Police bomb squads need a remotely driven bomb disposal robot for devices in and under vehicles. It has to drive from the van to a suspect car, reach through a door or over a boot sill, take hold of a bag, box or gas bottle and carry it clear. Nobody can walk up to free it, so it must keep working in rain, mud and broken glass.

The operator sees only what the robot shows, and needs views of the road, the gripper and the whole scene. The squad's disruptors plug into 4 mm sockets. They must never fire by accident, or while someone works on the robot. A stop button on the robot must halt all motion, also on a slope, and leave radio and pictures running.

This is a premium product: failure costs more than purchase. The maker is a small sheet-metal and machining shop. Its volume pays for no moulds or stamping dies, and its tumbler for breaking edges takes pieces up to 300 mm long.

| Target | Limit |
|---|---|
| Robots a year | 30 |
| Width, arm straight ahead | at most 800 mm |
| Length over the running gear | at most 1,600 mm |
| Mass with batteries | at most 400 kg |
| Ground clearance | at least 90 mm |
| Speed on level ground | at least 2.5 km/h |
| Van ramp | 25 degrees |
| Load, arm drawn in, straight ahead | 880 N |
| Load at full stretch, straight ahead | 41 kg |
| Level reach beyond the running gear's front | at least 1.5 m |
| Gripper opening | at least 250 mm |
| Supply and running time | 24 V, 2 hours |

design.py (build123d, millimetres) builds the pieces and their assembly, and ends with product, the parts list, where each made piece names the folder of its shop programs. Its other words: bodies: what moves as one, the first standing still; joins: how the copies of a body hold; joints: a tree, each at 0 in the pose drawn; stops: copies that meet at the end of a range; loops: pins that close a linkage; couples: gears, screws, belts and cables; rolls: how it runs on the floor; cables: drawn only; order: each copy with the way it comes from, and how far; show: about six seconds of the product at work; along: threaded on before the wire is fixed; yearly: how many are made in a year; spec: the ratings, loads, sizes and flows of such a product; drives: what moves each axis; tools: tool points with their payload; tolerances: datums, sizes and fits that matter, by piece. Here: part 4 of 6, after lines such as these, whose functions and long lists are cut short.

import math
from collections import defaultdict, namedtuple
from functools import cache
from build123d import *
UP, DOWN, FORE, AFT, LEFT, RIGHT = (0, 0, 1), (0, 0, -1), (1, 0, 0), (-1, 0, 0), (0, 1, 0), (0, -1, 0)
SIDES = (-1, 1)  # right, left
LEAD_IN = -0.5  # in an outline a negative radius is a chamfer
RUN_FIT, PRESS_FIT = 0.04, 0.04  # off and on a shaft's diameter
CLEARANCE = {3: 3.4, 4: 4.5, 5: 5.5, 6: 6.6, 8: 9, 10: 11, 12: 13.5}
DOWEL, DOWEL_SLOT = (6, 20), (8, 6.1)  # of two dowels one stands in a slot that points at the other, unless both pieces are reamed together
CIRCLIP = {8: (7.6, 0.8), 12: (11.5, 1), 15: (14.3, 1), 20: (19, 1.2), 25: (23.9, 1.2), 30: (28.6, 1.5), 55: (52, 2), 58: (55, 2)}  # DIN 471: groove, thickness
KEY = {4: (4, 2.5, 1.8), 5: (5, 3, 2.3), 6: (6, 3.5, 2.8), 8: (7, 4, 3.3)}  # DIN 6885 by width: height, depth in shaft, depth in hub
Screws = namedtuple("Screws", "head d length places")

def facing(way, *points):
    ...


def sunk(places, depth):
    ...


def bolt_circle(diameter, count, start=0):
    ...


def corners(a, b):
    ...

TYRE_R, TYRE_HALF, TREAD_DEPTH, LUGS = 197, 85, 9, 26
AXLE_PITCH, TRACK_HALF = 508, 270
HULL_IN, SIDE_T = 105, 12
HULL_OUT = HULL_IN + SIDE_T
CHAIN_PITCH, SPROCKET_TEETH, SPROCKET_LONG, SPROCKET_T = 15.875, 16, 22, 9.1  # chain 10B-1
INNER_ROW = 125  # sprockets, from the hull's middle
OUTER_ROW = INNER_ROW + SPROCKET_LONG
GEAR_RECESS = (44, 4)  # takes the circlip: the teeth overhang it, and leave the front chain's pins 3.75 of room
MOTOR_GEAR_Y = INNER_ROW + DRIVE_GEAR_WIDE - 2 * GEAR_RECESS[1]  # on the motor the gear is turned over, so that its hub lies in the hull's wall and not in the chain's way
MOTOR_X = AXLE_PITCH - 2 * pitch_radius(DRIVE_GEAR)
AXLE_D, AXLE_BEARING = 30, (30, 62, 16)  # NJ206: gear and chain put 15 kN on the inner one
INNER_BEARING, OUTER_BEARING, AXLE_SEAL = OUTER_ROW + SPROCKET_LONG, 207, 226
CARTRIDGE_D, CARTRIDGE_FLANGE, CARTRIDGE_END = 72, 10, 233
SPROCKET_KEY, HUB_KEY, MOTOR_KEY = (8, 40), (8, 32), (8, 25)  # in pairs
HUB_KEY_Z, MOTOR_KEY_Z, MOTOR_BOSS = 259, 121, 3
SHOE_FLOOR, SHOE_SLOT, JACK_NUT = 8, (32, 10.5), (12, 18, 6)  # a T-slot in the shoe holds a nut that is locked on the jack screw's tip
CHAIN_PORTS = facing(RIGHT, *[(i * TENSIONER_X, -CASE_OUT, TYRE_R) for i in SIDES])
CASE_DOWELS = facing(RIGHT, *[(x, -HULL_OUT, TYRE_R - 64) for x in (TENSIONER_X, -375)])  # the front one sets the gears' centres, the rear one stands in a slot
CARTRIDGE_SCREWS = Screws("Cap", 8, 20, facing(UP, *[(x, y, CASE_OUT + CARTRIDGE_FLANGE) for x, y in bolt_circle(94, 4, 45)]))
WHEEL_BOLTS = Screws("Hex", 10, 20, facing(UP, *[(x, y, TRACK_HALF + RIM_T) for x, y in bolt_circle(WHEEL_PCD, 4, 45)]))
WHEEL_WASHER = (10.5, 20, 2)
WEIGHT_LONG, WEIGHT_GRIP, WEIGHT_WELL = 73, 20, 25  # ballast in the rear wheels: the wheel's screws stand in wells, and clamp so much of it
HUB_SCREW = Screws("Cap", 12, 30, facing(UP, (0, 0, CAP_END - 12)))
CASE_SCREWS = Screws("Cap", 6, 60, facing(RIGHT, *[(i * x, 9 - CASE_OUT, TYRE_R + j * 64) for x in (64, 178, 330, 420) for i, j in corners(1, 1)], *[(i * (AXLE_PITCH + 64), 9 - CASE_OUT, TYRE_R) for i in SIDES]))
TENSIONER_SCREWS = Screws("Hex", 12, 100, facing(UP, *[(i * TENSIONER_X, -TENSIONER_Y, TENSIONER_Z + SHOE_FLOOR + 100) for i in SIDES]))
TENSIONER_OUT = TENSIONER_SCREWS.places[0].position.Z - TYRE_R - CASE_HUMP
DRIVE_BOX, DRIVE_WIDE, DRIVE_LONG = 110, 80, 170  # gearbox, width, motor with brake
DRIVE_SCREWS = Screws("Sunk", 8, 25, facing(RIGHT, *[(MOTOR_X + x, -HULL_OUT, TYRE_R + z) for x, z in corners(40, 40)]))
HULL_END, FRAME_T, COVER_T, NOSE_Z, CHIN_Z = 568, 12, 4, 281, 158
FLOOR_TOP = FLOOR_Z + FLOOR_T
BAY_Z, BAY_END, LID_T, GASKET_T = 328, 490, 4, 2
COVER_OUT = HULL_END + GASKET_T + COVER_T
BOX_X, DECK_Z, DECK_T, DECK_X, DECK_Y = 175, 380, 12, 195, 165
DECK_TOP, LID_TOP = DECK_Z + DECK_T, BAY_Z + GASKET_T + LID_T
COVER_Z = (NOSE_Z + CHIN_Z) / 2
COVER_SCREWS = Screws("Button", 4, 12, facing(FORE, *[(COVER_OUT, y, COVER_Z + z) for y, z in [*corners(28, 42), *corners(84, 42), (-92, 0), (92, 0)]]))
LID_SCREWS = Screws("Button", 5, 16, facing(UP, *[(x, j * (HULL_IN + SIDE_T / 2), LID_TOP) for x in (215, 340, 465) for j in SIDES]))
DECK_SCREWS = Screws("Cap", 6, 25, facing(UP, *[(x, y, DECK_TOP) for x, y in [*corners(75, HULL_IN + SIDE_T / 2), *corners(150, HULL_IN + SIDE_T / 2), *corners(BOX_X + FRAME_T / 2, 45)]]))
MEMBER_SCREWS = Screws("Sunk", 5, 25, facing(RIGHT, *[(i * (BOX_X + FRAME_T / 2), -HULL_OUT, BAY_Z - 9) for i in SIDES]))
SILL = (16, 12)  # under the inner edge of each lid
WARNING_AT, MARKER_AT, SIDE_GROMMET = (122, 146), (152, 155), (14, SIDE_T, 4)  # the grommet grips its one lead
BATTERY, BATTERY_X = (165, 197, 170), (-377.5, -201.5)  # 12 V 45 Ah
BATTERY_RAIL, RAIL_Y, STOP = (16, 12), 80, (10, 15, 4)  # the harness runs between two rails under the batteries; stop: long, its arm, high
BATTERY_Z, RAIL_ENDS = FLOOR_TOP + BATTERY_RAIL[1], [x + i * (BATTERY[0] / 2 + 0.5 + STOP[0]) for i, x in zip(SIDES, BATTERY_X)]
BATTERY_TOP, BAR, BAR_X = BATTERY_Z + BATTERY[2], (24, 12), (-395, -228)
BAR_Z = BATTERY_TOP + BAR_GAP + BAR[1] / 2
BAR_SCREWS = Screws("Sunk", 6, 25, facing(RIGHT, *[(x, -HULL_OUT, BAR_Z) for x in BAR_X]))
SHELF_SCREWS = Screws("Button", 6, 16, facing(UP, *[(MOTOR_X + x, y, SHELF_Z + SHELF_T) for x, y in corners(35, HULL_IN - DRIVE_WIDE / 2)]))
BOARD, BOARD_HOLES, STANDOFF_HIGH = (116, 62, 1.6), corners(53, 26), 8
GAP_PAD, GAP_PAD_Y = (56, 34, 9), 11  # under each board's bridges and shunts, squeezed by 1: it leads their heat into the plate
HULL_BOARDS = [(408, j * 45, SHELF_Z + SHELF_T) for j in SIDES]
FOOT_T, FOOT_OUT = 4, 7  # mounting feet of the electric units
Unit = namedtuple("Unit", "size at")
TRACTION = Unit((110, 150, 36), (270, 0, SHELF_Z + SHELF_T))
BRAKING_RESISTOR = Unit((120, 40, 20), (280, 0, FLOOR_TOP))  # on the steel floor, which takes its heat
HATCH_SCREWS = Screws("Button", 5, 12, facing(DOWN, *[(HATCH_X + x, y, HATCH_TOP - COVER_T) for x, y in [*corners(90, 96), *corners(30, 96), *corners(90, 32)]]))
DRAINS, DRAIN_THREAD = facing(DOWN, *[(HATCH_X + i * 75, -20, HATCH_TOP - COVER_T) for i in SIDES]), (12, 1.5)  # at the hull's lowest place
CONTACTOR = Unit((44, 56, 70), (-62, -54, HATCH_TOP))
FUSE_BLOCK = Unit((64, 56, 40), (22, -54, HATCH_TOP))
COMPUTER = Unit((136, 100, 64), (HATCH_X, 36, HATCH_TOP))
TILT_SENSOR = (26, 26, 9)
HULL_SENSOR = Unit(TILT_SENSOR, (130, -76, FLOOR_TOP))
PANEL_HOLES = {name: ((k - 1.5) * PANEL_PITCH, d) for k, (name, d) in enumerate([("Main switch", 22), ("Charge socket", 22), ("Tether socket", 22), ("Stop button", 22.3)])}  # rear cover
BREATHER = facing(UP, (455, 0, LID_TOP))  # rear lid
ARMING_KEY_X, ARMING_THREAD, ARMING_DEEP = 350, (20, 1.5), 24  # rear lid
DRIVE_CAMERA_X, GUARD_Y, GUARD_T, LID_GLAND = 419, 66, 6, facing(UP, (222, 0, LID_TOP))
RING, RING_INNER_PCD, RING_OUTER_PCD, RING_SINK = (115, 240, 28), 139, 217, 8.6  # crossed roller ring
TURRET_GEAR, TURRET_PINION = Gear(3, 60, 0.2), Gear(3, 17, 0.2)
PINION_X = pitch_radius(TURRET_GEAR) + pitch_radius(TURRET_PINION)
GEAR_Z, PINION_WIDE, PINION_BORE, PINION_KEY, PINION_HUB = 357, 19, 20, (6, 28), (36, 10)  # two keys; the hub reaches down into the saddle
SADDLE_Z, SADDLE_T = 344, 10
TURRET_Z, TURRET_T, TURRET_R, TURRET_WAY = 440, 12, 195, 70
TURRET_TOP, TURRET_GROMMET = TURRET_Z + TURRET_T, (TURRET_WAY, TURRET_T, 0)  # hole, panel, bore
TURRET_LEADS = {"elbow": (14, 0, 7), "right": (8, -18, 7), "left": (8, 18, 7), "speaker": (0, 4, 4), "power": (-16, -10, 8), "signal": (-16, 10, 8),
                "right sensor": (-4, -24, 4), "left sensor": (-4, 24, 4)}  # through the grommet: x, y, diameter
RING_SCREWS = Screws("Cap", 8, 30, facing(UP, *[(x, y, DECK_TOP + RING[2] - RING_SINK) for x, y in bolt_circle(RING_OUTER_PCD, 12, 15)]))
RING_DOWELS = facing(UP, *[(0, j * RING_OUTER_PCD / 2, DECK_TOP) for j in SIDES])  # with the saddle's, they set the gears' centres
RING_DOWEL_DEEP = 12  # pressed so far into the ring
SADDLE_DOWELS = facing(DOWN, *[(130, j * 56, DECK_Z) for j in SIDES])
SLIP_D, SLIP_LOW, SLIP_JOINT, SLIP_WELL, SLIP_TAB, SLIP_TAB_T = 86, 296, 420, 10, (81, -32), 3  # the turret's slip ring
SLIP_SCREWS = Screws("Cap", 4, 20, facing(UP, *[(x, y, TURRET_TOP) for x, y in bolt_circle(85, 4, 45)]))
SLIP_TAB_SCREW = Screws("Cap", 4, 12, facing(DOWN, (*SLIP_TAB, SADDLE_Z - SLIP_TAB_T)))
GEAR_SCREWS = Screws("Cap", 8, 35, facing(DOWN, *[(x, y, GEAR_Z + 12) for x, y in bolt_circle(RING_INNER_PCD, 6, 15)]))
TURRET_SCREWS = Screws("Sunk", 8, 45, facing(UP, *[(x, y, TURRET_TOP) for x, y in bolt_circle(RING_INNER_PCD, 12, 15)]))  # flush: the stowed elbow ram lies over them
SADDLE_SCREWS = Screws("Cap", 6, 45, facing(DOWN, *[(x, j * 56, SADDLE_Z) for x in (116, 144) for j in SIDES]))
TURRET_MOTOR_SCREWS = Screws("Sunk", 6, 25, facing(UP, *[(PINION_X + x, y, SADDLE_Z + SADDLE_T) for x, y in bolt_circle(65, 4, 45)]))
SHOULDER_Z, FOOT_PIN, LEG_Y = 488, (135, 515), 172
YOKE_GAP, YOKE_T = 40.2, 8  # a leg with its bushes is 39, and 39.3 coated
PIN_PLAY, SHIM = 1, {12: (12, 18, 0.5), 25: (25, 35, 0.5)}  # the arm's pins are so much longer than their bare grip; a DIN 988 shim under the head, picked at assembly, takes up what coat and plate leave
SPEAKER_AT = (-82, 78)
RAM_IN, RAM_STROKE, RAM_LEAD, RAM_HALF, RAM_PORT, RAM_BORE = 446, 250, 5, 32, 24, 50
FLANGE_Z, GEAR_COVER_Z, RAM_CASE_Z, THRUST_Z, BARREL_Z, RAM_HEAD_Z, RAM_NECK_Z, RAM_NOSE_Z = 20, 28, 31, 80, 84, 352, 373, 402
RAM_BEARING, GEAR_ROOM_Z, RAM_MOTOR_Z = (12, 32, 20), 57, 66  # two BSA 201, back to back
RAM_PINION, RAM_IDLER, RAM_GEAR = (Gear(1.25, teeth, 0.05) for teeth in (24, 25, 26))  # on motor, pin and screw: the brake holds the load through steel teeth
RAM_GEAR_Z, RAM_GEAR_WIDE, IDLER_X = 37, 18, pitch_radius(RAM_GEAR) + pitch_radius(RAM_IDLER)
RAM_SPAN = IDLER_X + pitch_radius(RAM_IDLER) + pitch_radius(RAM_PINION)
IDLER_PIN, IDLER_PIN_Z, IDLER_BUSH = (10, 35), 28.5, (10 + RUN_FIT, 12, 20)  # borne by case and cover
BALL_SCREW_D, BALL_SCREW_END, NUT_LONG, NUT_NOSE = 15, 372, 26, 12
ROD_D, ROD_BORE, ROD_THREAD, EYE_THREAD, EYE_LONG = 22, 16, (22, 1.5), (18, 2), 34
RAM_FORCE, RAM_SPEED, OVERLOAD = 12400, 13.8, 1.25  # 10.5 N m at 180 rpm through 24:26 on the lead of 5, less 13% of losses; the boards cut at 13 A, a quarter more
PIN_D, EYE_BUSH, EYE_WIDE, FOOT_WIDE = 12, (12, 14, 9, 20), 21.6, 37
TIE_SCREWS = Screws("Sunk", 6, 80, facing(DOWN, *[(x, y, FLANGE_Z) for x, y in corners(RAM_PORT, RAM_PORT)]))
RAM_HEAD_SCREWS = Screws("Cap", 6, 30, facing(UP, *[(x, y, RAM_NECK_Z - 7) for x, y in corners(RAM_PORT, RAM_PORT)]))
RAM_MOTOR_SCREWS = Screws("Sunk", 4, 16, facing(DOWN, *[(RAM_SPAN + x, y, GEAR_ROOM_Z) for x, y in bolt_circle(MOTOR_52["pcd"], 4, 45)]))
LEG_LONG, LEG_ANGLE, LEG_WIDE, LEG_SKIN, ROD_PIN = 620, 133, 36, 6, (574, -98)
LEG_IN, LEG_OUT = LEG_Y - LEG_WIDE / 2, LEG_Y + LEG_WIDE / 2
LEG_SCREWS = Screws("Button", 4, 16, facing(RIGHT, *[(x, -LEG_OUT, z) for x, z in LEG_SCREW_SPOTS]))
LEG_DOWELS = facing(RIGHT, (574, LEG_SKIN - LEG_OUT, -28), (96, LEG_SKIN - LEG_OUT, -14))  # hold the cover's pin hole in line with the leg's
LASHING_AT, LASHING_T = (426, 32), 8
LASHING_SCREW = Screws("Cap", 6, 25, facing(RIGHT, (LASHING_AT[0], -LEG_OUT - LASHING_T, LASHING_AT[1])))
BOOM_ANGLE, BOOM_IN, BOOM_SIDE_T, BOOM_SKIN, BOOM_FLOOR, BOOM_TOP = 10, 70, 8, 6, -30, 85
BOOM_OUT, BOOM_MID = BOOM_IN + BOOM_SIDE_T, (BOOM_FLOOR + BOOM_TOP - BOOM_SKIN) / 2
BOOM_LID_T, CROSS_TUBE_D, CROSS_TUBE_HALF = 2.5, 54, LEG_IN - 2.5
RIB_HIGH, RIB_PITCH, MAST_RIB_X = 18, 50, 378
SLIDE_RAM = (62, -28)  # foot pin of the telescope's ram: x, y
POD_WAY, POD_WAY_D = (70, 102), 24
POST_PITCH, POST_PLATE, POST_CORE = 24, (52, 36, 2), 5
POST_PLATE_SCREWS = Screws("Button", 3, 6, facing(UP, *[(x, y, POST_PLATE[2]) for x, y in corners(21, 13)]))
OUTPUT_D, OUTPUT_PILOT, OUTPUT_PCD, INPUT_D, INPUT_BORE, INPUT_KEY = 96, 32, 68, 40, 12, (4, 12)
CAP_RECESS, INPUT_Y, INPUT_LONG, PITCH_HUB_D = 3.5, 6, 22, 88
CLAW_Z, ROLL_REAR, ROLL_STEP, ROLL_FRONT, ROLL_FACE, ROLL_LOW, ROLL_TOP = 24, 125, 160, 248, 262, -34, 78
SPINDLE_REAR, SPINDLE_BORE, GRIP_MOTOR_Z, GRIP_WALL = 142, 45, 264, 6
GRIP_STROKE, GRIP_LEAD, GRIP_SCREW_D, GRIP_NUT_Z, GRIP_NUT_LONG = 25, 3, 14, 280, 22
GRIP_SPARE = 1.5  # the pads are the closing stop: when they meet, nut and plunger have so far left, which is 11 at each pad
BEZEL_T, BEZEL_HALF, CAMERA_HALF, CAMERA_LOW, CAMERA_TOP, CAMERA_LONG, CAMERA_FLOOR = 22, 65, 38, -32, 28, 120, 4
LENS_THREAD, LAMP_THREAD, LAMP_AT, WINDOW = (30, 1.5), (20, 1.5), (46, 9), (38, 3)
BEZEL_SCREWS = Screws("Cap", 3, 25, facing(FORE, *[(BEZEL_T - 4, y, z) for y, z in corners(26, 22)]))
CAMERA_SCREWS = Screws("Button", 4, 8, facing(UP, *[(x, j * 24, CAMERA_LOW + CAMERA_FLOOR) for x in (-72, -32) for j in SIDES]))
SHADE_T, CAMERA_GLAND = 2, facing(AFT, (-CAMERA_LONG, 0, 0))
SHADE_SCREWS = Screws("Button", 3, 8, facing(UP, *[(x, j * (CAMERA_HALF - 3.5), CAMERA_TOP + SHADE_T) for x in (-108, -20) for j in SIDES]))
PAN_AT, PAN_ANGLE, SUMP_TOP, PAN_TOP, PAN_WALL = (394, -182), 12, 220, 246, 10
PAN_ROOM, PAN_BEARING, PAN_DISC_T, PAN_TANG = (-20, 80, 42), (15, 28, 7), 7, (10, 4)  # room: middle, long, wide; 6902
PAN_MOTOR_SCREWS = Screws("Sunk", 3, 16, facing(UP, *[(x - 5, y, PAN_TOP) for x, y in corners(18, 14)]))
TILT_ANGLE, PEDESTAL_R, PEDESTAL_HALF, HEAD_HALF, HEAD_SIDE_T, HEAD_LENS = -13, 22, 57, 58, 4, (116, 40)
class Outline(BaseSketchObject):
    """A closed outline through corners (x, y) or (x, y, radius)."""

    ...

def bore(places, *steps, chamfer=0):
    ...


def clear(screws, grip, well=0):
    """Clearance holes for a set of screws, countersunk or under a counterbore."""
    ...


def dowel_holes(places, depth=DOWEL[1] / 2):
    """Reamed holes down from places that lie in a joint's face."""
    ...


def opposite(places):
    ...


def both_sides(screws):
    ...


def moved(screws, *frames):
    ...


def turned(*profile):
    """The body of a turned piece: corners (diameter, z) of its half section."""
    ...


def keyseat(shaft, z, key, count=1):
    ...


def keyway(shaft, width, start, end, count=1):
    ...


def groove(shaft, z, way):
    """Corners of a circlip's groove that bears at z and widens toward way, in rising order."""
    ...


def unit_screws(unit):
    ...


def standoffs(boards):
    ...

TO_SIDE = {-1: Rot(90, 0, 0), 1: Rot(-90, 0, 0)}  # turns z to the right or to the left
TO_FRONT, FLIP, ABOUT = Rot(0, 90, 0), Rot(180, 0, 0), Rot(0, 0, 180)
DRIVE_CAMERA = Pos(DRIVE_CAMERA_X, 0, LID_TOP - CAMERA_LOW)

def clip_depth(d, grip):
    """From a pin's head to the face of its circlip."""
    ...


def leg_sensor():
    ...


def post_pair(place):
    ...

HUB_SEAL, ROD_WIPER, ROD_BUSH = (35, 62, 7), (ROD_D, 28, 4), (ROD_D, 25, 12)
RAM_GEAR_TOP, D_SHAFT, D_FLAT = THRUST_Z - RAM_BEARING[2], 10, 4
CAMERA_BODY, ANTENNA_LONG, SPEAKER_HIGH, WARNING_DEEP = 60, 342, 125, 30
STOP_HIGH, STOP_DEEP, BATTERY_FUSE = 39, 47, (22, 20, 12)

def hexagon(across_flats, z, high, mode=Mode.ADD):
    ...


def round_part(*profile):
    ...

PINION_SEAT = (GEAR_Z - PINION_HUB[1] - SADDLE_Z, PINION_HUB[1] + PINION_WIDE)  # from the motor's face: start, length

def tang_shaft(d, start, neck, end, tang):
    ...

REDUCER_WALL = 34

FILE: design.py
@cache
def make_reducer_input():
    with BuildPart() as generator:
        turned((INPUT_BORE, INPUT_Y, LEAD_IN), (INPUT_D, INPUT_Y), (INPUT_D, REDUCER_WALL), (INPUT_BORE, REDUCER_WALL))
        keyway(INPUT_BORE, INPUT_KEY[0], INPUT_Y, REDUCER_WALL)
    return generator.part


@cache
def make_pan_motor_shaft():
    return tang_shaft(12, 0.1, 2.5, PAN_WALL - 0.8, PAN_TANG)


@cache
def make_tilt_motor_shaft():
    end = HEAD_HALF + HEAD_SIDE_T - PEDESTAL_HALF + 7
    with BuildPart() as shaft:
        turned((0, 2.1), (8, 2.1), (8, end, -0.3), (0, end))
        with Locations(*[(0, j * 7, 6.5) for j in SIDES]):
            Box(8, 8, end, align=(Align.CENTER, Align.CENTER, Align.MIN), mode=Mode.SUBTRACT)
    return shaft.part


@cache
def make_grip_screw():
    start = GRIP_NUT_Z - GRIP_SPARE - GRIP_MOTOR_Z
    end = start + GRIP_SPARE + GRIP_NUT_LONG + GRIP_STROKE
    return round_part((0, 2.1), (19, 2.1), (19, start), (GRIP_SCREW_D, start), (GRIP_SCREW_D, end), (19, end), (19, end + 4, -1), (0, end + 4))


@cache
def make_grip_nut():
    d, end = GRIP_SCREW_D + 0.1, GRIP_NUT_Z + GRIP_NUT_LONG
    return round_part((d, GRIP_NUT_Z), (ROD_THREAD[0], GRIP_NUT_Z), (ROD_THREAD[0], end, -1), (d, end))


PAN_MOTOR_HOLES = moved(PAN_MOTOR_SCREWS, Pos(0, 0, -PAN_TOP))


@cache
def make_pan_motor():
    with BuildPart() as motor:
        with BuildSketch():
            with Locations((-5, 0)):
                RectangleRounded(46, 36, 3)
        extrude(amount=-24)
        with BuildSketch(Plane.YZ.offset(-28)):
            with Locations((0, -13.5)):
                Circle(13)
        extrude(amount=-28)
        bore(PAN_MOTOR_HOLES.places, (3, 8))
    return motor.part


DRIVE_HOLES = [(8, 15, facing(UP, *[(x, y, HULL_IN) for x, y in corners(40, 40)]))]
DRIVE_HOLES += [(6, 14, facing((0, j, 0), *[(i * 35, j * DRIVE_BOX / 2, HULL_IN - DRIVE_WIDE / 2) for i in SIDES])) for j in SIDES]


@cache
def make_drive_motor():
    middle = HULL_IN - DRIVE_WIDE / 2
    with BuildPart() as motor:
        with BuildSketch(Plane.XY.offset(HULL_IN)):
            RectangleRounded(DRIVE_BOX, DRIVE_BOX, 6)
        extrude(amount=-DRIVE_WIDE)
        turned((0, HULL_IN), (49.6, HULL_IN), (49.6, HULL_IN + MOTOR_BOSS, -1), (0, HULL_IN + MOTOR_BOSS))
        with BuildSketch(Plane.YZ.offset(-DRIVE_BOX / 2)):
            with Locations((0, middle)):
                Circle(DRIVE_WIDE / 2 - 1)
        extrude(amount=-DRIVE_LONG)
        for d, depth, places in DRIVE_HOLES:
            bore(places, (d, depth))
    return motor.part


@cache
def make_drive_motor_shaft():
    d, start, shoulder, end = AXLE_D - RUN_FIT, HULL_IN + MOTOR_BOSS + 0.1, MOTOR_GEAR_Y - SPROCKET_LONG, MOTOR_GEAR_Y + GEAR_RECESS[1]
    with BuildPart() as shaft:
        turned((0, start), (36, start), (36, shoulder), (d, shoulder), *groove(d, MOTOR_GEAR_Y, 1), (d, end, LEAD_IN), (0, end))
        keyseat(AXLE_D, MOTOR_KEY_Z, MOTOR_KEY, 2)
    return shaft.part


RING_RACE = (RING_INNER_PCD + RING_OUTER_PCD) / 2
RING_HOLES = moved(TURRET_SCREWS, Pos(0, 0, RING[2] - TURRET_TOP)).places


@cache
def make_turret_ring_outer():
    with BuildPart() as ring:
        turned((RING_RACE + 0.2, 0), (RING[1], 0, -1), (RING[1], RING[2], -1), (RING_RACE + 0.2, RING[2]))
        clear(moved(RING_SCREWS, Pos(0, 0, -DECK_TOP)), RING[2], well=RING_SINK)
        dowel_holes([Pos(0, 0, -DECK_TOP) * p for p in opposite(RING_DOWELS)], RING_DOWEL_DEEP)
    return ring.part


@cache
def make_turret_ring_inner():
    with BuildPart() as ring:
        turned((RING[0], 0, -1), (RING_RACE, 0), (RING_RACE, RING[2]), (RING[0], RING[2], -1))
        bore(RING_HOLES, (TURRET_SCREWS.d, RING[2]))
    return ring.part


SLIP_HOLES = sunk(SLIP_SCREWS.places, TURRET_T)


@cache
def make_turret_slip_stator():
    with BuildPart() as stator:  # its tab only keeps it from turning
        turned((0, SLIP_LOW), (SLIP_D, SLIP_LOW, -2), (SLIP_D, SLIP_JOINT), (40.1, SLIP_JOINT), (40.1, SLIP_JOINT - 40), (0, SLIP_JOINT - 40))
        with BuildSketch(Plane.XY.offset(SADDLE_Z)):
            SlotCenterPoint(Vector(SLIP_TAB) / 2, SLIP_TAB, 10)
        extrude(amount=-SLIP_TAB_T)
        clear(SLIP_TAB_SCREW, SLIP_TAB_T)
    return stator.part


@cache
def make_turret_slip_rotor():
    low, floor = SLIP_JOINT + 0.1, TURRET_Z - SLIP_WELL
    with BuildPart() as rotor:
        turned((0, low - 40), (40, low - 40), (40, low), (96, low), (96, TURRET_Z, LEAD_IN), (TURRET_WAY + 4, TURRET_Z), (TURRET_WAY + 4, floor), (0, floor))
        bore(SLIP_HOLES, (SLIP_SCREWS.d, 12))
    return rotor.part


BATTERY_POLE = (58, 76, BATTERY[2])
POLE_HOLES = facing(UP, *[(BATTERY_POLE[0], j * BATTERY_POLE[1], BATTERY[2]) for j in SIDES])


@cache
def make_battery():
    x, y, z = BATTERY_POLE
    with BuildPart() as battery:
        with BuildSketch():
            RectangleRounded(*BATTERY[:2], 4)
        extrude(amount=BATTERY[2])
        with Locations(*[(x + 10, j * (y + 10), z - 16) for j in SIDES]):
            Box(56, 56, 20, align=(Align.CENTER, Align.CENTER, Align.MIN), mode=Mode.SUBTRACT)
        with Locations(*[(x, j * y, z - 8) for j in SIDES]):
            Cylinder(8, 16)
        bore(POLE_HOLES, (6, 11))
        with BuildSketch(Plane.XY.offset(z)):  # a well for the hand, with the handle across it
            RectangleRounded(64, 110, 8)
        extrude(amount=-26, mode=Mode.SUBTRACT)
        with Locations((0, 0, z - 4)):
            Box(16, 110, 8)
    return battery.part


@cache
def make_unit(long, wide, high):
    """A boxed electric unit on two feet, with a keyed socket in its top."""
    with BuildPart() as unit:
        with BuildSketch():
            RectangleRounded(long, wide, 3)
        extrude(amount=high)
        chamfer(unit.edges().group_by(Axis.Z)[-1], 1)
        with BuildSketch():
            RectangleRounded(long + 2 * FOOT_OUT + 10, 16, 4)
            with Locations(*[(i * (long / 2 + FOOT_OUT), 0) for i in SIDES]):
                Circle(CLEARANCE[4] / 2, mode=Mode.SUBTRACT)
        extrude(amount=FOOT_T)
        with BuildSketch(Plane.XY.offset(high)):
            Outline((-0.35 * long, -0.3 * wide, -3), (0.35 * long, -0.3 * wide), (0.35 * long, 0.3 * wide), (-0.35 * long, 0.3 * wide))
        extrude(amount=-4, mode=Mode.SUBTRACT)
    return unit.part


def panel_part(d, thread, behind, *front):
    """A part that screws into a panel at z = 0."""
    return round_part((0, -behind), (d - 3, -behind), (d - 3, -thread), (d, -thread), (d, 0), *front)


@cache
def make_main_switch():
    with BuildPart() as switch:
        add(panel_part(22, 8, 40, (34, 0), (34, 8, -2), (16, 8), (16, 12), (0, 12)))
        with BuildSketch(Plane.XY.offset(12)):
            SlotOverall(36, 9)
        extrude(amount=14)
    return switch.part


@cache
def make_panel_socket():
    return panel_part(22, 8, 28, (30, 0), (30, 3), (26, 3), (26, 15, -1.5), (0, 15))


@cache
def make_arming_switch():
    with BuildPart() as switch:  # safe, with its key drawn
        add(panel_part(ARMING_THREAD[0], 10, ARMING_DEEP, (26, 0), (26, 4, -1.5), (0, 4)))
        with Locations((0, 0, 4)):
            Box(9, 2, 16, mode=Mode.SUBTRACT)
    return switch.part


@cache
def make_stop_button():
    return round_part((0, -13), (22, -13), (22, 0), (29.5, 0), (29.5, 11, 1.2), (18, 11), (18, 20), (30, 20, 1.5), (30, STOP_HIGH, 9), (0, STOP_HIGH))


@cache
def make_stop_contacts():
    with BuildPart() as contacts:
        with BuildSketch(Plane.XY.offset(-13)):
            RectangleRounded(38, 20, 1)
        extrude(amount=13 - STOP_DEEP)
    return contacts.part


@cache
def make_warning_lamp():
    return panel_part(22, DECK_T, WARNING_DEEP, (29, 0), (29, 7, -1), (26, 7), (26, 23, 7), (0, 23))


@cache
def make_breather():
    return panel_part(12, 6, 6.5, (17, 0), (17, 7, 2), (0, 7))


@cache
def make_drain_plug():
    with BuildPart() as drain:  # its flap lets water out and none in; drawn shut
        hexagon(15, 0, 3)
        turned((0, -COVER_T), (DRAIN_THREAD[0], -COVER_T), (DRAIN_THREAD[0], 0), (0, 0))
        bore(facing(DOWN, (0, 0, -COVER_T)), (7, COVER_T + 2))
    return drain.part


@cache
def make_battery_fuse():
    with BuildPart() as fuse:
        with BuildSketch():
            RectangleRounded(*BATTERY_FUSE[:2], 2)
        extrude(amount=BATTERY_FUSE[2])
        turned((0, -8), (6, -8, -0.6), (6, 0), (0, 0))
    return fuse.part


@cache
def make_marker_lamp():
    return panel_part(10, DECK_T, 18, (15, 0), (15, 10, 6), (0, 10))


@cache
def make_speaker():
    return panel_part(10, TURRET_T, 14, (60, 0), (60, SPEAKER_HIGH - 16), (64, SPEAKER_HIGH - 16), (64, SPEAKER_HIGH, 5), (0, SPEAKER_HIGH))


@cache
def make_antenna():
    return panel_part(12, 11, 16, (22, 0), (22, 18, -3), (15, 18), (13, ANTENNA_LONG, 4), (0, ANTENNA_LONG))


@cache
def make_dome():
    return panel_part(12, 11, 16, (65, 0), (65, 6), (56, 25, 16), (0, 25))


@cache
def make_binding_post():
    """The polyamide body: only this touches the wall."""
    return round_part((POST_CORE, -11), (6.5, -11), (6.5, -8), (8, -8), (8, 0), (13, 0), (13, 4), (9, 4), (9, 7), (13, 7), (12, 18, -1), (POST_CORE, 18))


@cache
def make_post_core():
    return round_part((0, -13), (POST_CORE, -13), (POST_CORE, 16), (4, 16), (4, 4), (0, 4))


@cache
def make_plug():
    with BuildPart() as plug:
        turned((0, -7), (16, -7, -1), (16, 0), (21, 0), (21, 3, -1), (0, 3))
        hexagon(8, 3, -6, Mode.SUBTRACT)
    return plug.part


@cache
def make_knob():
    return panel_part(6, 9, 10, (12, 0), (12, 4), (20, 4), (20, 12, -1.5), (0, 12))


@cache
def make_set_screw():
    with BuildPart() as screw:
        turned((0, -10), (6, -10, -0.6), (6, 0), (0, 0))
        hexagon(3, 0, -3.9, Mode.SUBTRACT)
    return screw.part


@cache
def make_grommet(hole, panel, bore):
    lip, barb = hole + 4, hole + 1.5
    return round_part((bore, -panel - 2), (hole - 1, -panel - 2), (barb, -panel - 0.5), (barb, -panel), (hole, -panel), (hole, 0), (lip, 0), (lip, 1.5, -1), (bore, 1.5))


@cache
def make_turret_grommet():
    with BuildPart() as grommet:  # pierced for each lead, so that it grips them and keeps the rain out
        add(make_grommet(*TURRET_GROMMET))
        bore(facing(DOWN, (0, 0, -TURRET_T - 2)), (TURRET_WAY - 8, TURRET_T))
        for x, y, d in TURRET_LEADS.values():
            bore(facing(UP, (x, y, 2)), (d, 6))
    return grommet.part


@cache
def make_pierced_grommet(size, *leads):
    with BuildPart() as grommet:  # grips each lead (x, y, diameter)
        add(make_grommet(*size))
        for x, y, d in leads:
            bore(facing(UP, (x, y, 2)), (d, size[1] + 4))
    return grommet.part


@cache
def make_junction_box():
    """Potted, with its sockets at z = 0; it is glued to the floor of the room for the plugs."""
    with BuildPart() as box:
        with BuildSketch():
            RectangleRounded(40, 24, 4)
        extrude(amount=24)
    return box.part


@cache
def make_gland():
    with BuildPart() as gland:
        turned((6, -8), (12, -8), (12, 5.5), (16.7, 5.5), (16.7, 22, 4), (6, 22))
        hexagon(15, 0, 3.5)
        bore(facing(DOWN, (0, 0, -8)), (6, 30))
    return gland.part


@cache
def make_camera():
    d = LENS_THREAD[0]
    return round_part((0, -CAMERA_BODY), (d - 3, -CAMERA_BODY, -2), (d - 3, -24), (d, -24), (d, -0.5, LEAD_IN), (22, -0.5), (16, -5), (0, -3))


@cache
def make_window():
    return round_part((0, 0), (WINDOW[0], 0), (WINDOW[0], WINDOW[1], -0.3), (0, WINDOW[1]))


@cache
def make_lamp():
    return panel_part(LAMP_THREAD[0], 10, 11, (25, 0), (25, 4, LEAD_IN), (20, 4), (20, 3), (8, 4.5, 10), (0, 4.5))


SLIP_RING_HOLES = facing(DOWN, *[(-z, y, ROLL_REAR) for y, z in bolt_circle(44, 3, 90)])


@cache
def make_slip_ring_stator():
    with BuildPart() as stator:
        turned((0, ROLL_REAR), (52, ROLL_REAR), (52, ROLL_REAR + 5), (32, ROLL_REAR + 5), (32, SPINDLE_REAR - 1), (0, SPINDLE_REAR - 1))
        bore(SLIP_RING_HOLES, (3, 5))
    return stator.part


@cache
def make_slip_ring_rotor():
    return round_part((0, SPINDLE_REAR - 0.9), (20, SPINDLE_REAR - 0.9), (20, SPINDLE_REAR), (SPINDLE_BORE - 0.2, SPINDLE_REAR), (SPINDLE_BORE - 0.2, SPINDLE_REAR + 6, LEAD_IN),
                      (38, SPINDLE_REAR + 6), (38, SPINDLE_REAR + 2), (0, SPINDLE_REAR + 2))  # the grip motor's lead is coiled in the hollow


# ================================================================ putting it together
# Every screw goes in with thread locker. Wrapped bushes and seals come oversize for their bores, and are drawn as fitted
PLACES, BODIES, SCREWS, RAM_BOXES = defaultdict(list), defaultdict(list), set(), {}
JOINS, JOINTS, STOPS, LOOPS, COUPLES, DRIVES, GROUPS = [], [], [], [], [], [], []
SIDE_NAME, POLES = {-1: "right", 1: "left"}, ("Red", "Black")
HERE = Pos()


def plain(vector):
    return [round(c, 4) + 0.0 for c in vector]


def screw_name(head, d, length):
    return f"{head} screw M{d}x{length}"


def on_side(j, place):
    """A place on the right as it is, or its twin on the left."""
    p, x, z = place.position, Plane(place).x_dir, Plane(place).z_dir
    return Plane((p.X, -j * p.Y, p.Z), (x.X, -j * x.Y, x.Z), (z.X, -j * z.Y, z.Z)).location

class Bench:
    """A station of the assembly: it places copies in its frame, on its body, and notes the steps that put them in."""

    def __init__(self, frame, body, steps=None):
        self.frame, self.body, self.steps = frame, body, [] if steps is None else steps

    def at(self, place=HERE, body=None):
        return Bench(self.frame * place, body or self.body, self.steps)

    def aside(self, place=HERE, body=None):
        return Bench(self.frame * place, body or self.body)

    def point(self, *xyz):
        return plain((self.frame * Pos(*xyz)).position)

    def way(self, vector):
        return plain((self.frame * Pos(*vector)).position - self.frame.position)

    def place(self, kind, place=HERE, body=None):
        PLACES[kind].append(self.frame * place)
        copy = f"{kind}-{len(PLACES[kind])}"
        BODIES[body or self.body].append(copy)
        return copy

    def step(self, copies, way=UP, travel=60, **more):
        if isinstance(way, list):
            more["path"] = [self.way(move) for move in way]
        elif way:
            more.update({"from": self.way(way), "travel": travel})
        self.steps.append({"put": copies, **more})

    def put(self, kind, place=HERE, way=None, travel=60, **joins):
        """Puts a copy in, down its own z unless a way is given; joins such as press=other fix it."""
        copy = self.place(kind, place)
        self.step([copy], way or Plane(place).z_dir, travel)
        JOINS.extend([copy, other, how] for how, other in joins.items())
        return copy

    def screw(self, screws):
        SCREWS.add(screws[:3])
        batches = defaultdict(list)
        for place in screws.places:
            batches[tuple(plain(Plane(place).z_dir))].append(self.place(screw_name(*screws[:3]), place))
        for way, copies in batches.items():
            self.step(copies, way, screws.length + 1)

    def bearing(self, number, z, way, turning, **joins):
        """Both rings in one step, the inner one on the turning body; gives the inner ring."""
        outer, inner = self.place(f"Bearing {number} outer ring", Pos(0, 0, z)), self.place(f"Bearing {number} inner ring", Pos(0, 0, z), turning)
        self.step([outer, inner], way, 90)
        JOINS.extend([outer, other, how] for how, other in joins.items())
        return inner

    def motor(self, kind, turning, way=DOWN, travel=120, shaft=HERE):
        copies = [self.place(kind), self.place(f"{kind} shaft", shaft, turning)]
        self.step(copies, way, travel)
        return copies

    def key(self, key, shaft, z, way=FORE, count=1):
        for turn in (HERE, ABOUT)[:count]:
            self.at(turn).put(f"Key {key[0]}x{key[1]}", Pos(shaft / 2 - KEY[key[0]][1], 0, z) * TO_FRONT, way, 8)

    def circlip(self, shaft, d, z, way, travel=8):
        """A circlip that bears at z and comes from way, up or down."""
        return self.put(f"Circlip {d}", Pos(0, 0, z - CIRCLIP[d][1] * (way == DOWN)), way, travel, snap=shaft)

    def dowels(self, places, other):
        """Dowels pressed half their length into the other, which lies under the places."""
        for place in sunk(places, DOWEL[1] / 2):
            self.put("Dowel", place, travel=DOWEL[1] + 5, press=other)

    def post(self, colour, place, travel=60):
        self.step([self.place(f"{colour} post", place), self.place(f"{colour} post core", place)], Plane(place).z_dir, travel)

    def posts(self, place):
        self.put("Post plate", place)
        self.screw(moved(POST_PLATE_SCREWS, place))
        for colour, post in zip(POLES, post_pair(place * Pos(0, 0, POST_PLATE[2]))):
            self.post(colour, post)

    def pin(self, kind, d, grip, place, way=None):
        """A headed pin through grip, centred on place, with its shim and circlip."""
        pin, face = self.at(place), -grip / 2 - 0.1
        if d in SHIM:
            pin.put(f"Shim {d}", Pos(0, 0, grip / 2), way, 7)
        copy = pin.put(kind, Pos(0, 0, face + clip_depth(d, grip)), way, grip + 8)
        pin.circlip(copy, d, face, DOWN, 6)
        return copy

    def unit(self, kind, unit, way=UP, travel=330):
        copy = self.put(kind, Pos(*unit.at), way, travel)
        self.screw(unit_screws(unit))
        return copy

    def boards(self, spots, plate):
        self.step([self.place("Standoff", place) for place in standoffs(spots).places])
        for x, y, z in spots:
            self.put("Thermal pad", Pos(x, y + GAP_PAD_Y, z), travel=150, glue=plate)  # by its adhesive face
        self.step([self.place("Bridge board", Pos(x, y, z + STANDOFF_HIGH)) for x, y, z in spots], UP, 150)
        self.screw(Screws("Button", 3, 6, sunk(standoffs(spots).places, -STANDOFF_HIGH - BOARD[2])))

    def mount(self, name, other, way=UP, travel=100, **more):
        """Puts in what was built aside."""
        GROUPS.append({"group": name, "steps": other.steps})
        self.step([f"@{name}"], way, travel, **more)

    def joint(self, name, on, axis=UP, span=None, kind="hinge", **more):
        """This bench's body moves on another, about or along an axis through its origin."""
        JOINTS.append({"name": name, "type": kind, "on": on, "moves": self.body, "at": self.point(0, 0, 0), "axis": self.way(axis), **({"range": list(span)} if span else {}), **more})


def drive(joint, by, rated, peak, speed, brake=True, follows=None):
    DRIVES.append({"joint": joint, "by": by, "rated": rated, "peak": peak, "speed": speed, "brake": brake, **({"with": follows} if follows else {})})


def ram_drive(joint, by, rams, lever, speed, follows=None):
    torque = rams * RAM_FORCE * lever / 1000
    drive(joint, by, round(torque, -1), round(OVERLOAD * torque, -1), speed, follows=follows)


def build_ram(name, foot, eye, turn, bodies=None):
    """A ram between two places whose y runs along the pins; gives its bench and its motor."""
    reach = eye.position - foot.position
    along, out = reach.normalized(), reach.length - RAM_IN
    case_body, rod_body = bodies or (f"{name} ram", f"{name} rod")
    ram = Bench(Plane(foot.position, Plane(foot).y_dir.cross(along), along).location, case_body)
    box, rod = ram.at(Rot(0, 0, turn)), ram.at(Pos(0, 0, out), rod_body)
    screw, output = box.at(body=f"{name} ram screw"), box.at(Pos(RAM_SPAN, 0, 0) * Rot(0, 0, 180 / RAM_PINION.teeth), f"{name} ram motor")
    RAM_BOXES[name] = box.frame
    case = box.put("Ram case")
    inner = box.bearing("BSA201", RAM_GEAR_TOP, UP, screw.body, press=case)
    motor = [box.place("Ram motor", Pos(RAM_SPAN, 0, RAM_MOTOR_Z) * FLIP), output.place("Ram motor shaft")]
    box.step(motor)
    box.screw(RAM_MOTOR_SCREWS)
    plate = box.put("Thrust plate")
    spindle, nut = screw.place("Ball screw"), rod.place("Ball nut")
    ram.step([spindle, nut])
    JOINS.append([inner, spindle, "press"])
    box.put("Idler pin", Pos(IDLER_X, 0, IDLER_PIN_Z), DOWN, press=case)
    idler = box.aside(Pos(IDLER_X, 0, 0), f"{name} ram idler")
    between = idler.put("Ram idler")
    idler.put("Idler bush", Pos(0, 0, RAM_GEAR_Z + RAM_GEAR_WIDE), press=between)
    box.mount(idler.body, idler, DOWN, 60)
    gears = [screw.put("Ram gear", way=DOWN), output.put("Ram pinion", way=DOWN)]
    for shaft, other in ((screw, spindle), (output, motor[1])):
        shaft.put("Thin nut M8x1", Pos(0, 0, RAM_GEAR_Z) * FLIP, glue=other)
    piston = rod.put("Ram piston", travel=300, glue=nut)  # the nut's torque goes through these threads to the eye's pin: all are locked
    tube = rod.put("Ram rod", Pos(0, 0, BARREL_Z + NUT_LONG + NUT_NOSE), travel=300, glue=piston)
    barrel = box.put("Ram barrel", travel=RAM_IN + RAM_STROKE)
    box.put("Gear cover", way=DOWN)
    base = ram.put("Ram foot", way=DOWN)
    box.screw(TIE_SCREWS)
    top = ram.aside()
    head = top.put("Ram head")
    top.put("Rod bush", Pos(0, 0, RAM_NOSE_Z - ROD_WIPER[2]), press=head)
    top.put("Rod wiper", Pos(0, 0, RAM_NOSE_Z) * FLIP, UP, press=head)
    ram.mount(f"{name} ram head", top, UP, RAM_STROKE + 70)
    ram.screw(RAM_HEAD_SCREWS)
    if name == "elbow":
        box.put("Ram bumper", way=AFT, glue=barrel)
    end = rod.put("Ram eye", Pos(0, 0, RAM_IN), glue=tube)
    for j in SIDES:
        ram.put("Eye bush", TO_SIDE[j] * Pos(0, 0, FOOT_WIDE / 2), press=base)
        rod.put("Eye bush", Pos(0, 0, RAM_IN) * TO_SIDE[j] * Pos(0, 0, EYE_WIDE / 2), press=end)
    stroke = name if bodies else f"{name} stroke"
    if not bodies:
        ram.joint(f"{name} swing", "turret", LEFT)
    rod.joint(stroke, case_body, UP, (round(-out, 2), round(RAM_STROKE - out, 2)), "slide")
    STOPS.extend({"joint": stroke, "at": at, "between": pair} for at, pair in zip(JOINTS[-1]["range"], ([nut, plate], [piston, head])))
    for shaft in (screw, idler, output):
        shaft.joint(shaft.body, case_body)
    COUPLES.append({"follows": screw.body, "drive": stroke, "ratio": -360 / RAM_LEAD, "between": [spindle, nut], "unit": True})
    COUPLES.append({"follows": idler.body, "drive": screw.body, "ratio": -RAM_GEAR.teeth / RAM_IDLER.teeth, "between": [between, gears[0]]})
    COUPLES.append({"follows": output.body, "drive": idler.body, "ratio": -RAM_IDLER.teeth / RAM_PINION.teeth, "between": [gears[1], between]})
    return ram, motor


def build_eyes(bench, name):
    """A bezel with its camera, window and two lamps, screwed on at the bench's origin."""
    front = bench.aside()
    bezel = front.put("Bezel")
    seat = Pos(BEZEL_T - WINDOW[1] - 2, 0, 0) * TO_FRONT
    front.put("Camera", seat, travel=90)
    front.put("Camera window", seat, glue=bezel)
    for j in SIDES:
        front.put("Lamp", Pos(BEZEL_T - 4, j * LAMP_AT[0], LAMP_AT[1]) * TO_FRONT, glue=bezel)  # thread sealant
    bench.mount(f"{name} bezel", front, FORE, 70)
    bench.screw(BEZEL_SCREWS)


def build_camera(bench, name):
    bench.put("Camera housing")
    bench.screw(CAMERA_SCREWS)
    bench.put("Gland", *CAMERA_GLAND)
    build_eyes(bench, name)
    bench.put("Sunshade")  # bedded in sealant, as the bezel is, which isn't drawn
    bench.screw(SHADE_SCREWS)


def build_tub(hull):
    floor = hull.put("Hull floor")
    sides = [hull.put(f"Hull side {SIDE_NAME[j]}", way=(0, j, 0), weld=floor) for j in SIDES]
    for j, side in zip(SIDES, sides):
        hull.put("Side grommet", Pos(WARNING_AT[0], j * HULL_OUT, BAY_Z) * TO_SIDE[j], snap=side)
        hull.dowels([on_side(j, p) for p in CASE_DOWELS], side)
    for end in (hull, hull.at(ABOUT)):
        for kind, way in (("End frame", FORE), ("Nose plate", UP)):
            JOINS.append([end.put(kind, way=way, travel=100, weld=sides[0]), sides[1], "weld"])
    for j in SIDES:
        rail = hull.put("Battery rail", Pos(0, j * RAIL_Y, FLOOR_TOP), travel=260, weld=floor)
        for x, i in ((BATTERY_X[1], 1), (BATTERY_X[0], 1), (BATTERY_X[0], -1)):
            corner = Plane((x + i * (BATTERY[0] / 2 + 0.5), 0, BATTERY_Z + STOP[2] / 2), (i, 0, 0), (0, 0, i * j))
            hull.put("Battery stop", corner.location, UP, 260, weld=rail)


def build_cartridge(seat, turning):
    """An axle in its cartridge, pressed together on the bench; gives the axle."""
    unit, shaft = seat.aside(), seat.aside()
    axle = shaft.at(body=turning).put("Axle")
    cartridge = unit.put("Cartridge")
    rings = [shaft.bearing("NJ206", OUTER_BEARING, DOWN, turning, press=cartridge)]  # by its inner ring, up to the axle's collar
    unit.mount(f"{turning} axle", shaft, UP, 130)  # by the outer ring, with the cartridge on the anvil
    rings.append(unit.bearing("NJ206", INNER_BEARING, DOWN, turning, press=cartridge))  # by both rings at once, with the axle's end and the cartridge on a stepped anvil
    JOINS.extend([ring, axle, "press"] for ring in rings)
    unit.put("Hub seal", Pos(0, 0, CARTRIDGE_END) * FLIP, UP, press=cartridge)
    seat.mount(f"{turning} cartridge", unit, UP, 70)
    seat.screw(CARTRIDGE_SCREWS)
    return axle


def build_drive(hull, j):
    """One side: motor with its gear, chain case, three axles and their chains; gives each axle's bench."""
    side, turned_case = SIDE_NAME[j], HERE if j < 0 else ABOUT
    motor = hull.at(Pos(MOTOR_X, 0, TYRE_R) * TO_SIDE[j])
    output = motor.at(body=f"{side} motor")
    by = motor.motor("Drive motor", output.body, [(0, 0, -48), (0, -j * 220, 0)])
    hull.screw(DRIVE_SCREWS._replace(places=[on_side(j, p) for p in DRIVE_SCREWS.places]))
    output.key(MOTOR_KEY, AXLE_D, MOTOR_KEY_Z, [(4.5, 0, 0), (0, 0, 40)], 2)
    gear = output.put("Drive gear", Pos(0, 0, MOTOR_GEAR_Y) * FLIP, UP)
    output.circlip(by[1], AXLE_D, MOTOR_GEAR_Y, UP)
    output.joint(output.body, "hull", (0, 0, j))
    box, axles, wheels, shafts = hull.aside(), {}, {}, {}
    case = box.put("Chain case", turned_case)
    for k, name in ((1, "front"), (0, "middle"), (-1, "rear")):
        seat = box.at(Pos(k * AXLE_PITCH, 0, TYRE_R) * TO_SIDE[j])
        wheel = wheels[name] = seat.at(body=f"{side} {name} wheel")
        shafts[name] = build_cartridge(seat, wheel.body)
        wheel.key(SPROCKET_KEY, AXLE_D, OUTER_ROW, count=2)
        wheel.joint(wheel.body, "hull", (0, 0, j))
        axles[wheel.body] = hull.at(Pos(k * AXLE_PITCH, 0, TYRE_R) * TO_SIDE[j], wheel.body)
    wheels["rear"].put("Axle spacer", Pos(0, 0, OUTER_ROW), DOWN)
    shell = box.at(turned_case)
    for place in sunk(TENSIONER_SCREWS.places, TENSIONER_OUT):
        shell.put("Nut M12", place)
    for place in TENSIONER_SCREWS.places:
        shell.screw(TENSIONER_SCREWS._replace(places=[place]))
        tip = place * Pos(0, 0, -TENSIONER_SCREWS.length)
        shell.put("Nut M12", tip * Pos(0, 0, SHOE_SLOT[1] - JACK_NUT[2] - 0.3), DOWN, 15, glue=shell.steps[-1]["put"][0])
        shell.put("Tensioner", tip * Pos(0, 0, -SHOE_FLOOR), LEFT)
    for i, row, follower, driver in ((1, OUTER_ROW, "middle", "front"), (-1, INNER_ROW, "rear", "middle")):
        loop = box.aside()  # the endless chain is laid round its two loose sprockets, and the three are pushed on the axles together
        sprockets = [loop.place("Sprocket", Pos(k * AXLE_PITCH, 0, TYRE_R) * TO_SIDE[j] * Pos(0, 0, row), wheels[name].body) for k, name in ((min(i, 0), follower), (max(i, 0), driver))]
        loop.step(sprockets, (0, -j, 0))
        chain = loop.place("Axle chain", Pos(i * AXLE_PITCH / 2, j * (row + SPROCKET_T / 2), TYRE_R) * TO_SIDE[j])
        loop.step([chain], None, in_place="wound")
        box.mount(f"{side} {follower} chain", loop, (0, -j, 0), 60)
        COUPLES.append({"follows": wheels[follower].body, "drive": wheels[driver].body, "between": sprockets, "belt": chain})
    axle_gear = wheels["front"].put("Drive gear", Pos(0, 0, INNER_ROW), DOWN)
    COUPLES.append({"follows": output.body, "drive": wheels["front"].body, "ratio": -1, "between": [gear, axle_gear]})
    for name, wheel in wheels.items():
        wheel.circlip(shafts[name], AXLE_D, INNER_ROW, DOWN)
    hull.mount(f"{side} chain case", box, (0, j, 0), 70)  # on its dowels; bedded in sealant, which isn't drawn
    hull.at(turned_case).screw(CASE_SCREWS)
    for place in CHAIN_PORTS:
        hull.at(turned_case).put("Chain grommet", place, snap=case)
    drive(f"{side} front wheel", by, 150, 260, 258)  # for a short time, 40 degrees of slope ask 220 before losses, and a turn on the spot on concrete 245
    return axles


def build_wheel(axle):
    axle.key(HUB_KEY, AXLE_D, HUB_KEY_Z, count=2)
    axle.put("Hub")
    axle.put("Hub cap")
    axle.screw(HUB_SCREW)
    wheel = axle.aside(Pos(0, 0, TRACK_HALF))
    tyre = wheel.put("Tyre")
    for half in (HERE, FLIP):
        wheel.put("Rim half", half, travel=100, press=tyre)  # the beads are clamped between the halves
    axle.mount(axle.body, wheel, UP, 140)
    bolts = WHEEL_BOLTS
    if "rear" in axle.body:
        axle.put("Wheel weight", travel=90)
        bolts = moved(bolts, Pos(0, 0, WEIGHT_GRIP))._replace(length=bolts.length + WEIGHT_GRIP)
    axle.step([axle.place("Washer M10", place) for place in bolts.places])
    axle.screw(moved(bolts, Pos(0, 0, WHEEL_WASHER[2])))
    return tyre


def build_electrics(hull):
    hull.put("Battery", Pos(BATTERY_X[1], 0, BATTERY_Z) * ABOUT, [(0, 0, 6), (-110, 0, 0), (0, 0, 220)])  # pole to pole, so that all four lie under the lid
    hull.put("Battery", Pos(BATTERY_X[0], 0, BATTERY_Z), UP, 220)
    hull.put("Battery fuse", Pos(BATTERY_X[0], 0, BATTERY_Z) * POLE_HOLES[0])
    for k, x in enumerate(BAR_X, 1):
        bar = hull.aside(Pos(x, 0, BAR_Z))
        bar.put("Battery pad", way=DOWN, glue=bar.put("Battery bar"))
        hull.mount(f"battery bar {k}", bar)
    hull.screw(both_sides(BAR_SCREWS))
    hull.unit("Inclinometer", HULL_SENSOR)
    hull.unit("Braking resistor", BRAKING_RESISTOR)
    hatch = hull.aside()
    hatch.put("Belly hatch")
    for place in DRAINS:
        hatch.put("Drain plug", place)
    for kind, unit in (("Contactor", CONTACTOR), ("Fuse block", FUSE_BLOCK), ("Computer", COMPUTER)):
        hatch.unit(kind, unit, travel=80)
    hull.put("Hatch gasket", way=DOWN)
    hull.step([hull.place("Sleeve M5", place) for place in sunk(HATCH_SCREWS.places, COVER_T + GASKET_T)], DOWN)
    hull.mount("belly hatch", hatch, DOWN, 90)
    hull.screw(HATCH_SCREWS)
    shelf = hull.put("Shelf", travel=100)
    hull.screw(SHELF_SCREWS)
    hull.unit("Traction controller", TRACTION)
    hull.boards(HULL_BOARDS, shelf)


def build_deck(hull):
    """The deck with the turret's ring, gear and motor, and the turret on it."""
    deck = hull.aside()
    ring = deck.at(body="turret")
    deck.dowels(SADDLE_DOWELS, deck.put("Deck"))
    bearing = deck.aside()
    races = [bearing.place("Turret ring outer", Pos(0, 0, DECK_TOP)), ring.place("Turret ring inner", Pos(0, 0, DECK_TOP))]
    bearing.step(races)
    bearing.dowels(sunk(opposite(RING_DOWELS), RING_DOWEL_DEEP - DOWEL[1] / 2), races[0])
    deck.mount("turret ring", bearing, UP, 60)
    deck.screw(RING_SCREWS)
    gear = ring.put("Turret gear", way=DOWN)
    ring.screw(GEAR_SCREWS)
    saddle = deck.aside()
    saddle.put("Motor saddle")
    shaft = saddle.at(Pos(PINION_X, 0, SADDLE_Z), "turret pinion")
    by = saddle.at(Pos(PINION_X, 0, SADDLE_Z)).motor("Turret motor", shaft.body)
    shaft.key(PINION_KEY, PINION_BORE, PINION_SEAT[0] + PINION_SEAT[1] / 2, count=2)
    saddle.screw(TURRET_MOTOR_SCREWS)
    pinion = shaft.put("Turret pinion", Pos(0, 0, GEAR_Z - SADDLE_Z))
    shaft.circlip(by[1], PINION_BORE, sum(PINION_SEAT), UP)
    deck.mount("turret drive", saddle, DOWN)
    deck.screw(SADDLE_SCREWS)
    deck.step([deck.place("Turret slip stator"), ring.place("Turret slip rotor")], DOWN, 320)
    deck.screw(SLIP_TAB_SCREW)
    deck.put("Warning lamp", Pos(*WARNING_AT, DECK_TOP))
    for j in SIDES:
        deck.put("Marker lamp", Pos(MARKER_AT[0], j * MARKER_AT[1], DECK_TOP))
    hull.mount("deck", deck, UP, 260)  # bedded in sealant, which isn't drawn
    hull.screw(DECK_SCREWS)
    turret = hull.at(body="turret")
    hub = turret.aside()
    hub.put("V-ring", Pos(0, 0, DECK_TOP + RING[2]), press=hub.put("Turret hub"))
    turret.mount("turret hub", hub)
    frame = turret.aside()
    plate = frame.put("Turret plate")
    for i, j in corners(1, 1):
        frame.put("Turret cheek", Pos(0, j * LEG_Y + i * (YOKE_GAP + YOKE_T) / 2, 0), weld=plate)
    for j in SIDES:
        frame.put("Turret lug", Pos(FOOT_PIN[0], j * (YOKE_GAP + YOKE_T) / 2, FOOT_PIN[1]), weld=plate)
    turret.mount("turret", frame)
    turret.screw(TURRET_SCREWS)
    turret.screw(SLIP_SCREWS)
    turret.put("Turret grommet", Pos(0, 0, TURRET_TOP), snap=plate)
    turret.put("Speaker", Pos(*SPEAKER_AT, TURRET_TOP))
    turret.joint("turret", "hull", UP, (-160, 160))
    shaft.joint(shaft.body, "hull")
    COUPLES.append({"follows": shaft.body, "drive": "turret", "ratio": -TURRET_GEAR.teeth / TURRET_PINION.teeth, "between": [pinion, gear]})
    drive("turret", by, 250, 400, 12)
    return turret


def build_covers(hull):
    rear = hull.at(ABOUT)
    for end, name in ((hull, "front"), (rear, "rear")):
        member = end.aside()
        member.put("Lid sill", Pos(BOX_X + FRAME_T + SILL[0] / 2, 0, BAY_Z - SILL[1] / 2), FORE, weld=member.put("Cross member"))
        end.mount(f"{name} cross member", member)
    hull.screw(both_sides(MEMBER_SCREWS))
    for end in (hull, rear):
        for kind, screws, way in (("Cover gasket", COVER_SCREWS, FORE), ("Lid gasket", LID_SCREWS, UP)):
            end.put(kind, way=way)
            end.step([end.place(f"Sleeve M{screws.d}", place) for place in sunk(screws.places, COVER_T + GASKET_T)], way)
    panel = rear.aside()
    panel.put("Rear cover")
    for kind, (y, _) in PANEL_HOLES.items():
        hole = panel.at(Pos(COVER_OUT, y, COVER_Z) * TO_FRONT)
        hole.put(kind)
        hole.put("Panel nut", Pos(0, 0, -COVER_T) * FLIP)
    hole.put("Stop contacts", way=DOWN)
    rear.mount("rear panel", panel, FORE)
    hull.put("Front cover", way=FORE)
    for end in (hull, rear):
        end.screw(COVER_SCREWS)
    rear.put("Rear lid")
    rear.put("Breather", *BREATHER)
    rear.put("Arming switch", Pos(ARMING_KEY_X, 0, LID_TOP))
    front = hull.aside()
    lid = front.put("Front lid")
    for y in (0, 2 * GUARD_Y + GUARD_T):
        front.put("Camera guard", Pos(0, y, 0), weld=lid)
    build_camera(front.at(DRIVE_CAMERA), "drive camera")
    front.put("Gland", *LID_GLAND)
    hull.mount("front lid", front)
    for end in (hull, rear):
        end.screw(LID_SCREWS)


def build_boom(boom):
    floor = boom.put("Boom floor")
    sides = [boom.put(f"Boom side {SIDE_NAME[j]}", travel=180, weld=floor) for j in SIDES]
    JOINS.append([boom.put("Boom roof", weld=sides[0]), sides[1], "weld"])
    walls = [boom.put(f"Pod wall {SIDE_NAME[j]}", way=(0, j, 0), weld=floor) for j in SIDES]
    lugs = [boom.put("Boom lug", Pos(SLIDE_RAM[0], SLIDE_RAM[1] + j * (YOKE_GAP + YOKE_T) / 2, BOOM_MID), travel=160, weld=floor) for j in SIDES]
    tube = boom.put("Cross tube", TO_SIDE[-1], travel=320)
    ribs = [boom.put("Boom rib", Pos(i * RIB_PITCH / 2, 0, 0), travel=160) for i in SIDES]
    tie = boom.put("Mast rib", travel=160)
    for piece, others in ((tube, sides + lugs), *[(rib, sides + [floor]) for rib in ribs], (tie, [walls[0], sides[0], floor])):
        JOINS.extend([piece, other, "weld"] for other in others)
    boom.put("Elbow clevis", way=DOWN, weld=floor)
    boom.put("Tray ledge", weld=sides[1])
    boom.put("Pod bar", way=RIGHT, weld=walls[0])
    for j in SIDES:
        boom.put("Elbow bush", TO_SIDE[j] * Pos(0, 0, CROSS_TUBE_HALF), press=tube)
        boom.put("Floor grommet", Pos(POD_WAY[0], j * POD_WAY[1], BOOM_FLOOR), snap=floor)
    return floor


def build_leg(legs, j):
    """Gives the leg's own bench."""
    leg = legs.aside()
    plate = leg.put(f"Leg {SIDE_NAME[j]}")
    leg.at(on_side(j, leg_sensor())).unit("Inclinometer", Unit(TILT_SENSOR, (0, 0, 0)), travel=40)
    leg.dowels([on_side(j, p) for p in sunk(LEG_DOWELS, DOWEL[1] / 2 - LEG_SKIN)], plate)
    leg.put("Leg cover", Pos(0, (j + 1) * (LEG_OUT - LEG_SKIN / 2), 0), (0, j, 0))
    leg.screw(LEG_SCREWS._replace(places=[on_side(j, p) for p in LEG_SCREWS.places]))
    leg.put("Lashing plate", Pos(LASHING_AT[0], j * LEG_OUT, LASHING_AT[1]) * TO_SIDE[j])
    leg.screw(LASHING_SCREW._replace(places=[on_side(j, p) for p in LASHING_SCREW.places]))
    for i in SIDES:
        leg.put("Shoulder bush", Pos(0, j * LEG_Y, 0) * TO_SIDE[i] * Pos(0, 0, LEG_WIDE / 2), press=plate)
    return leg
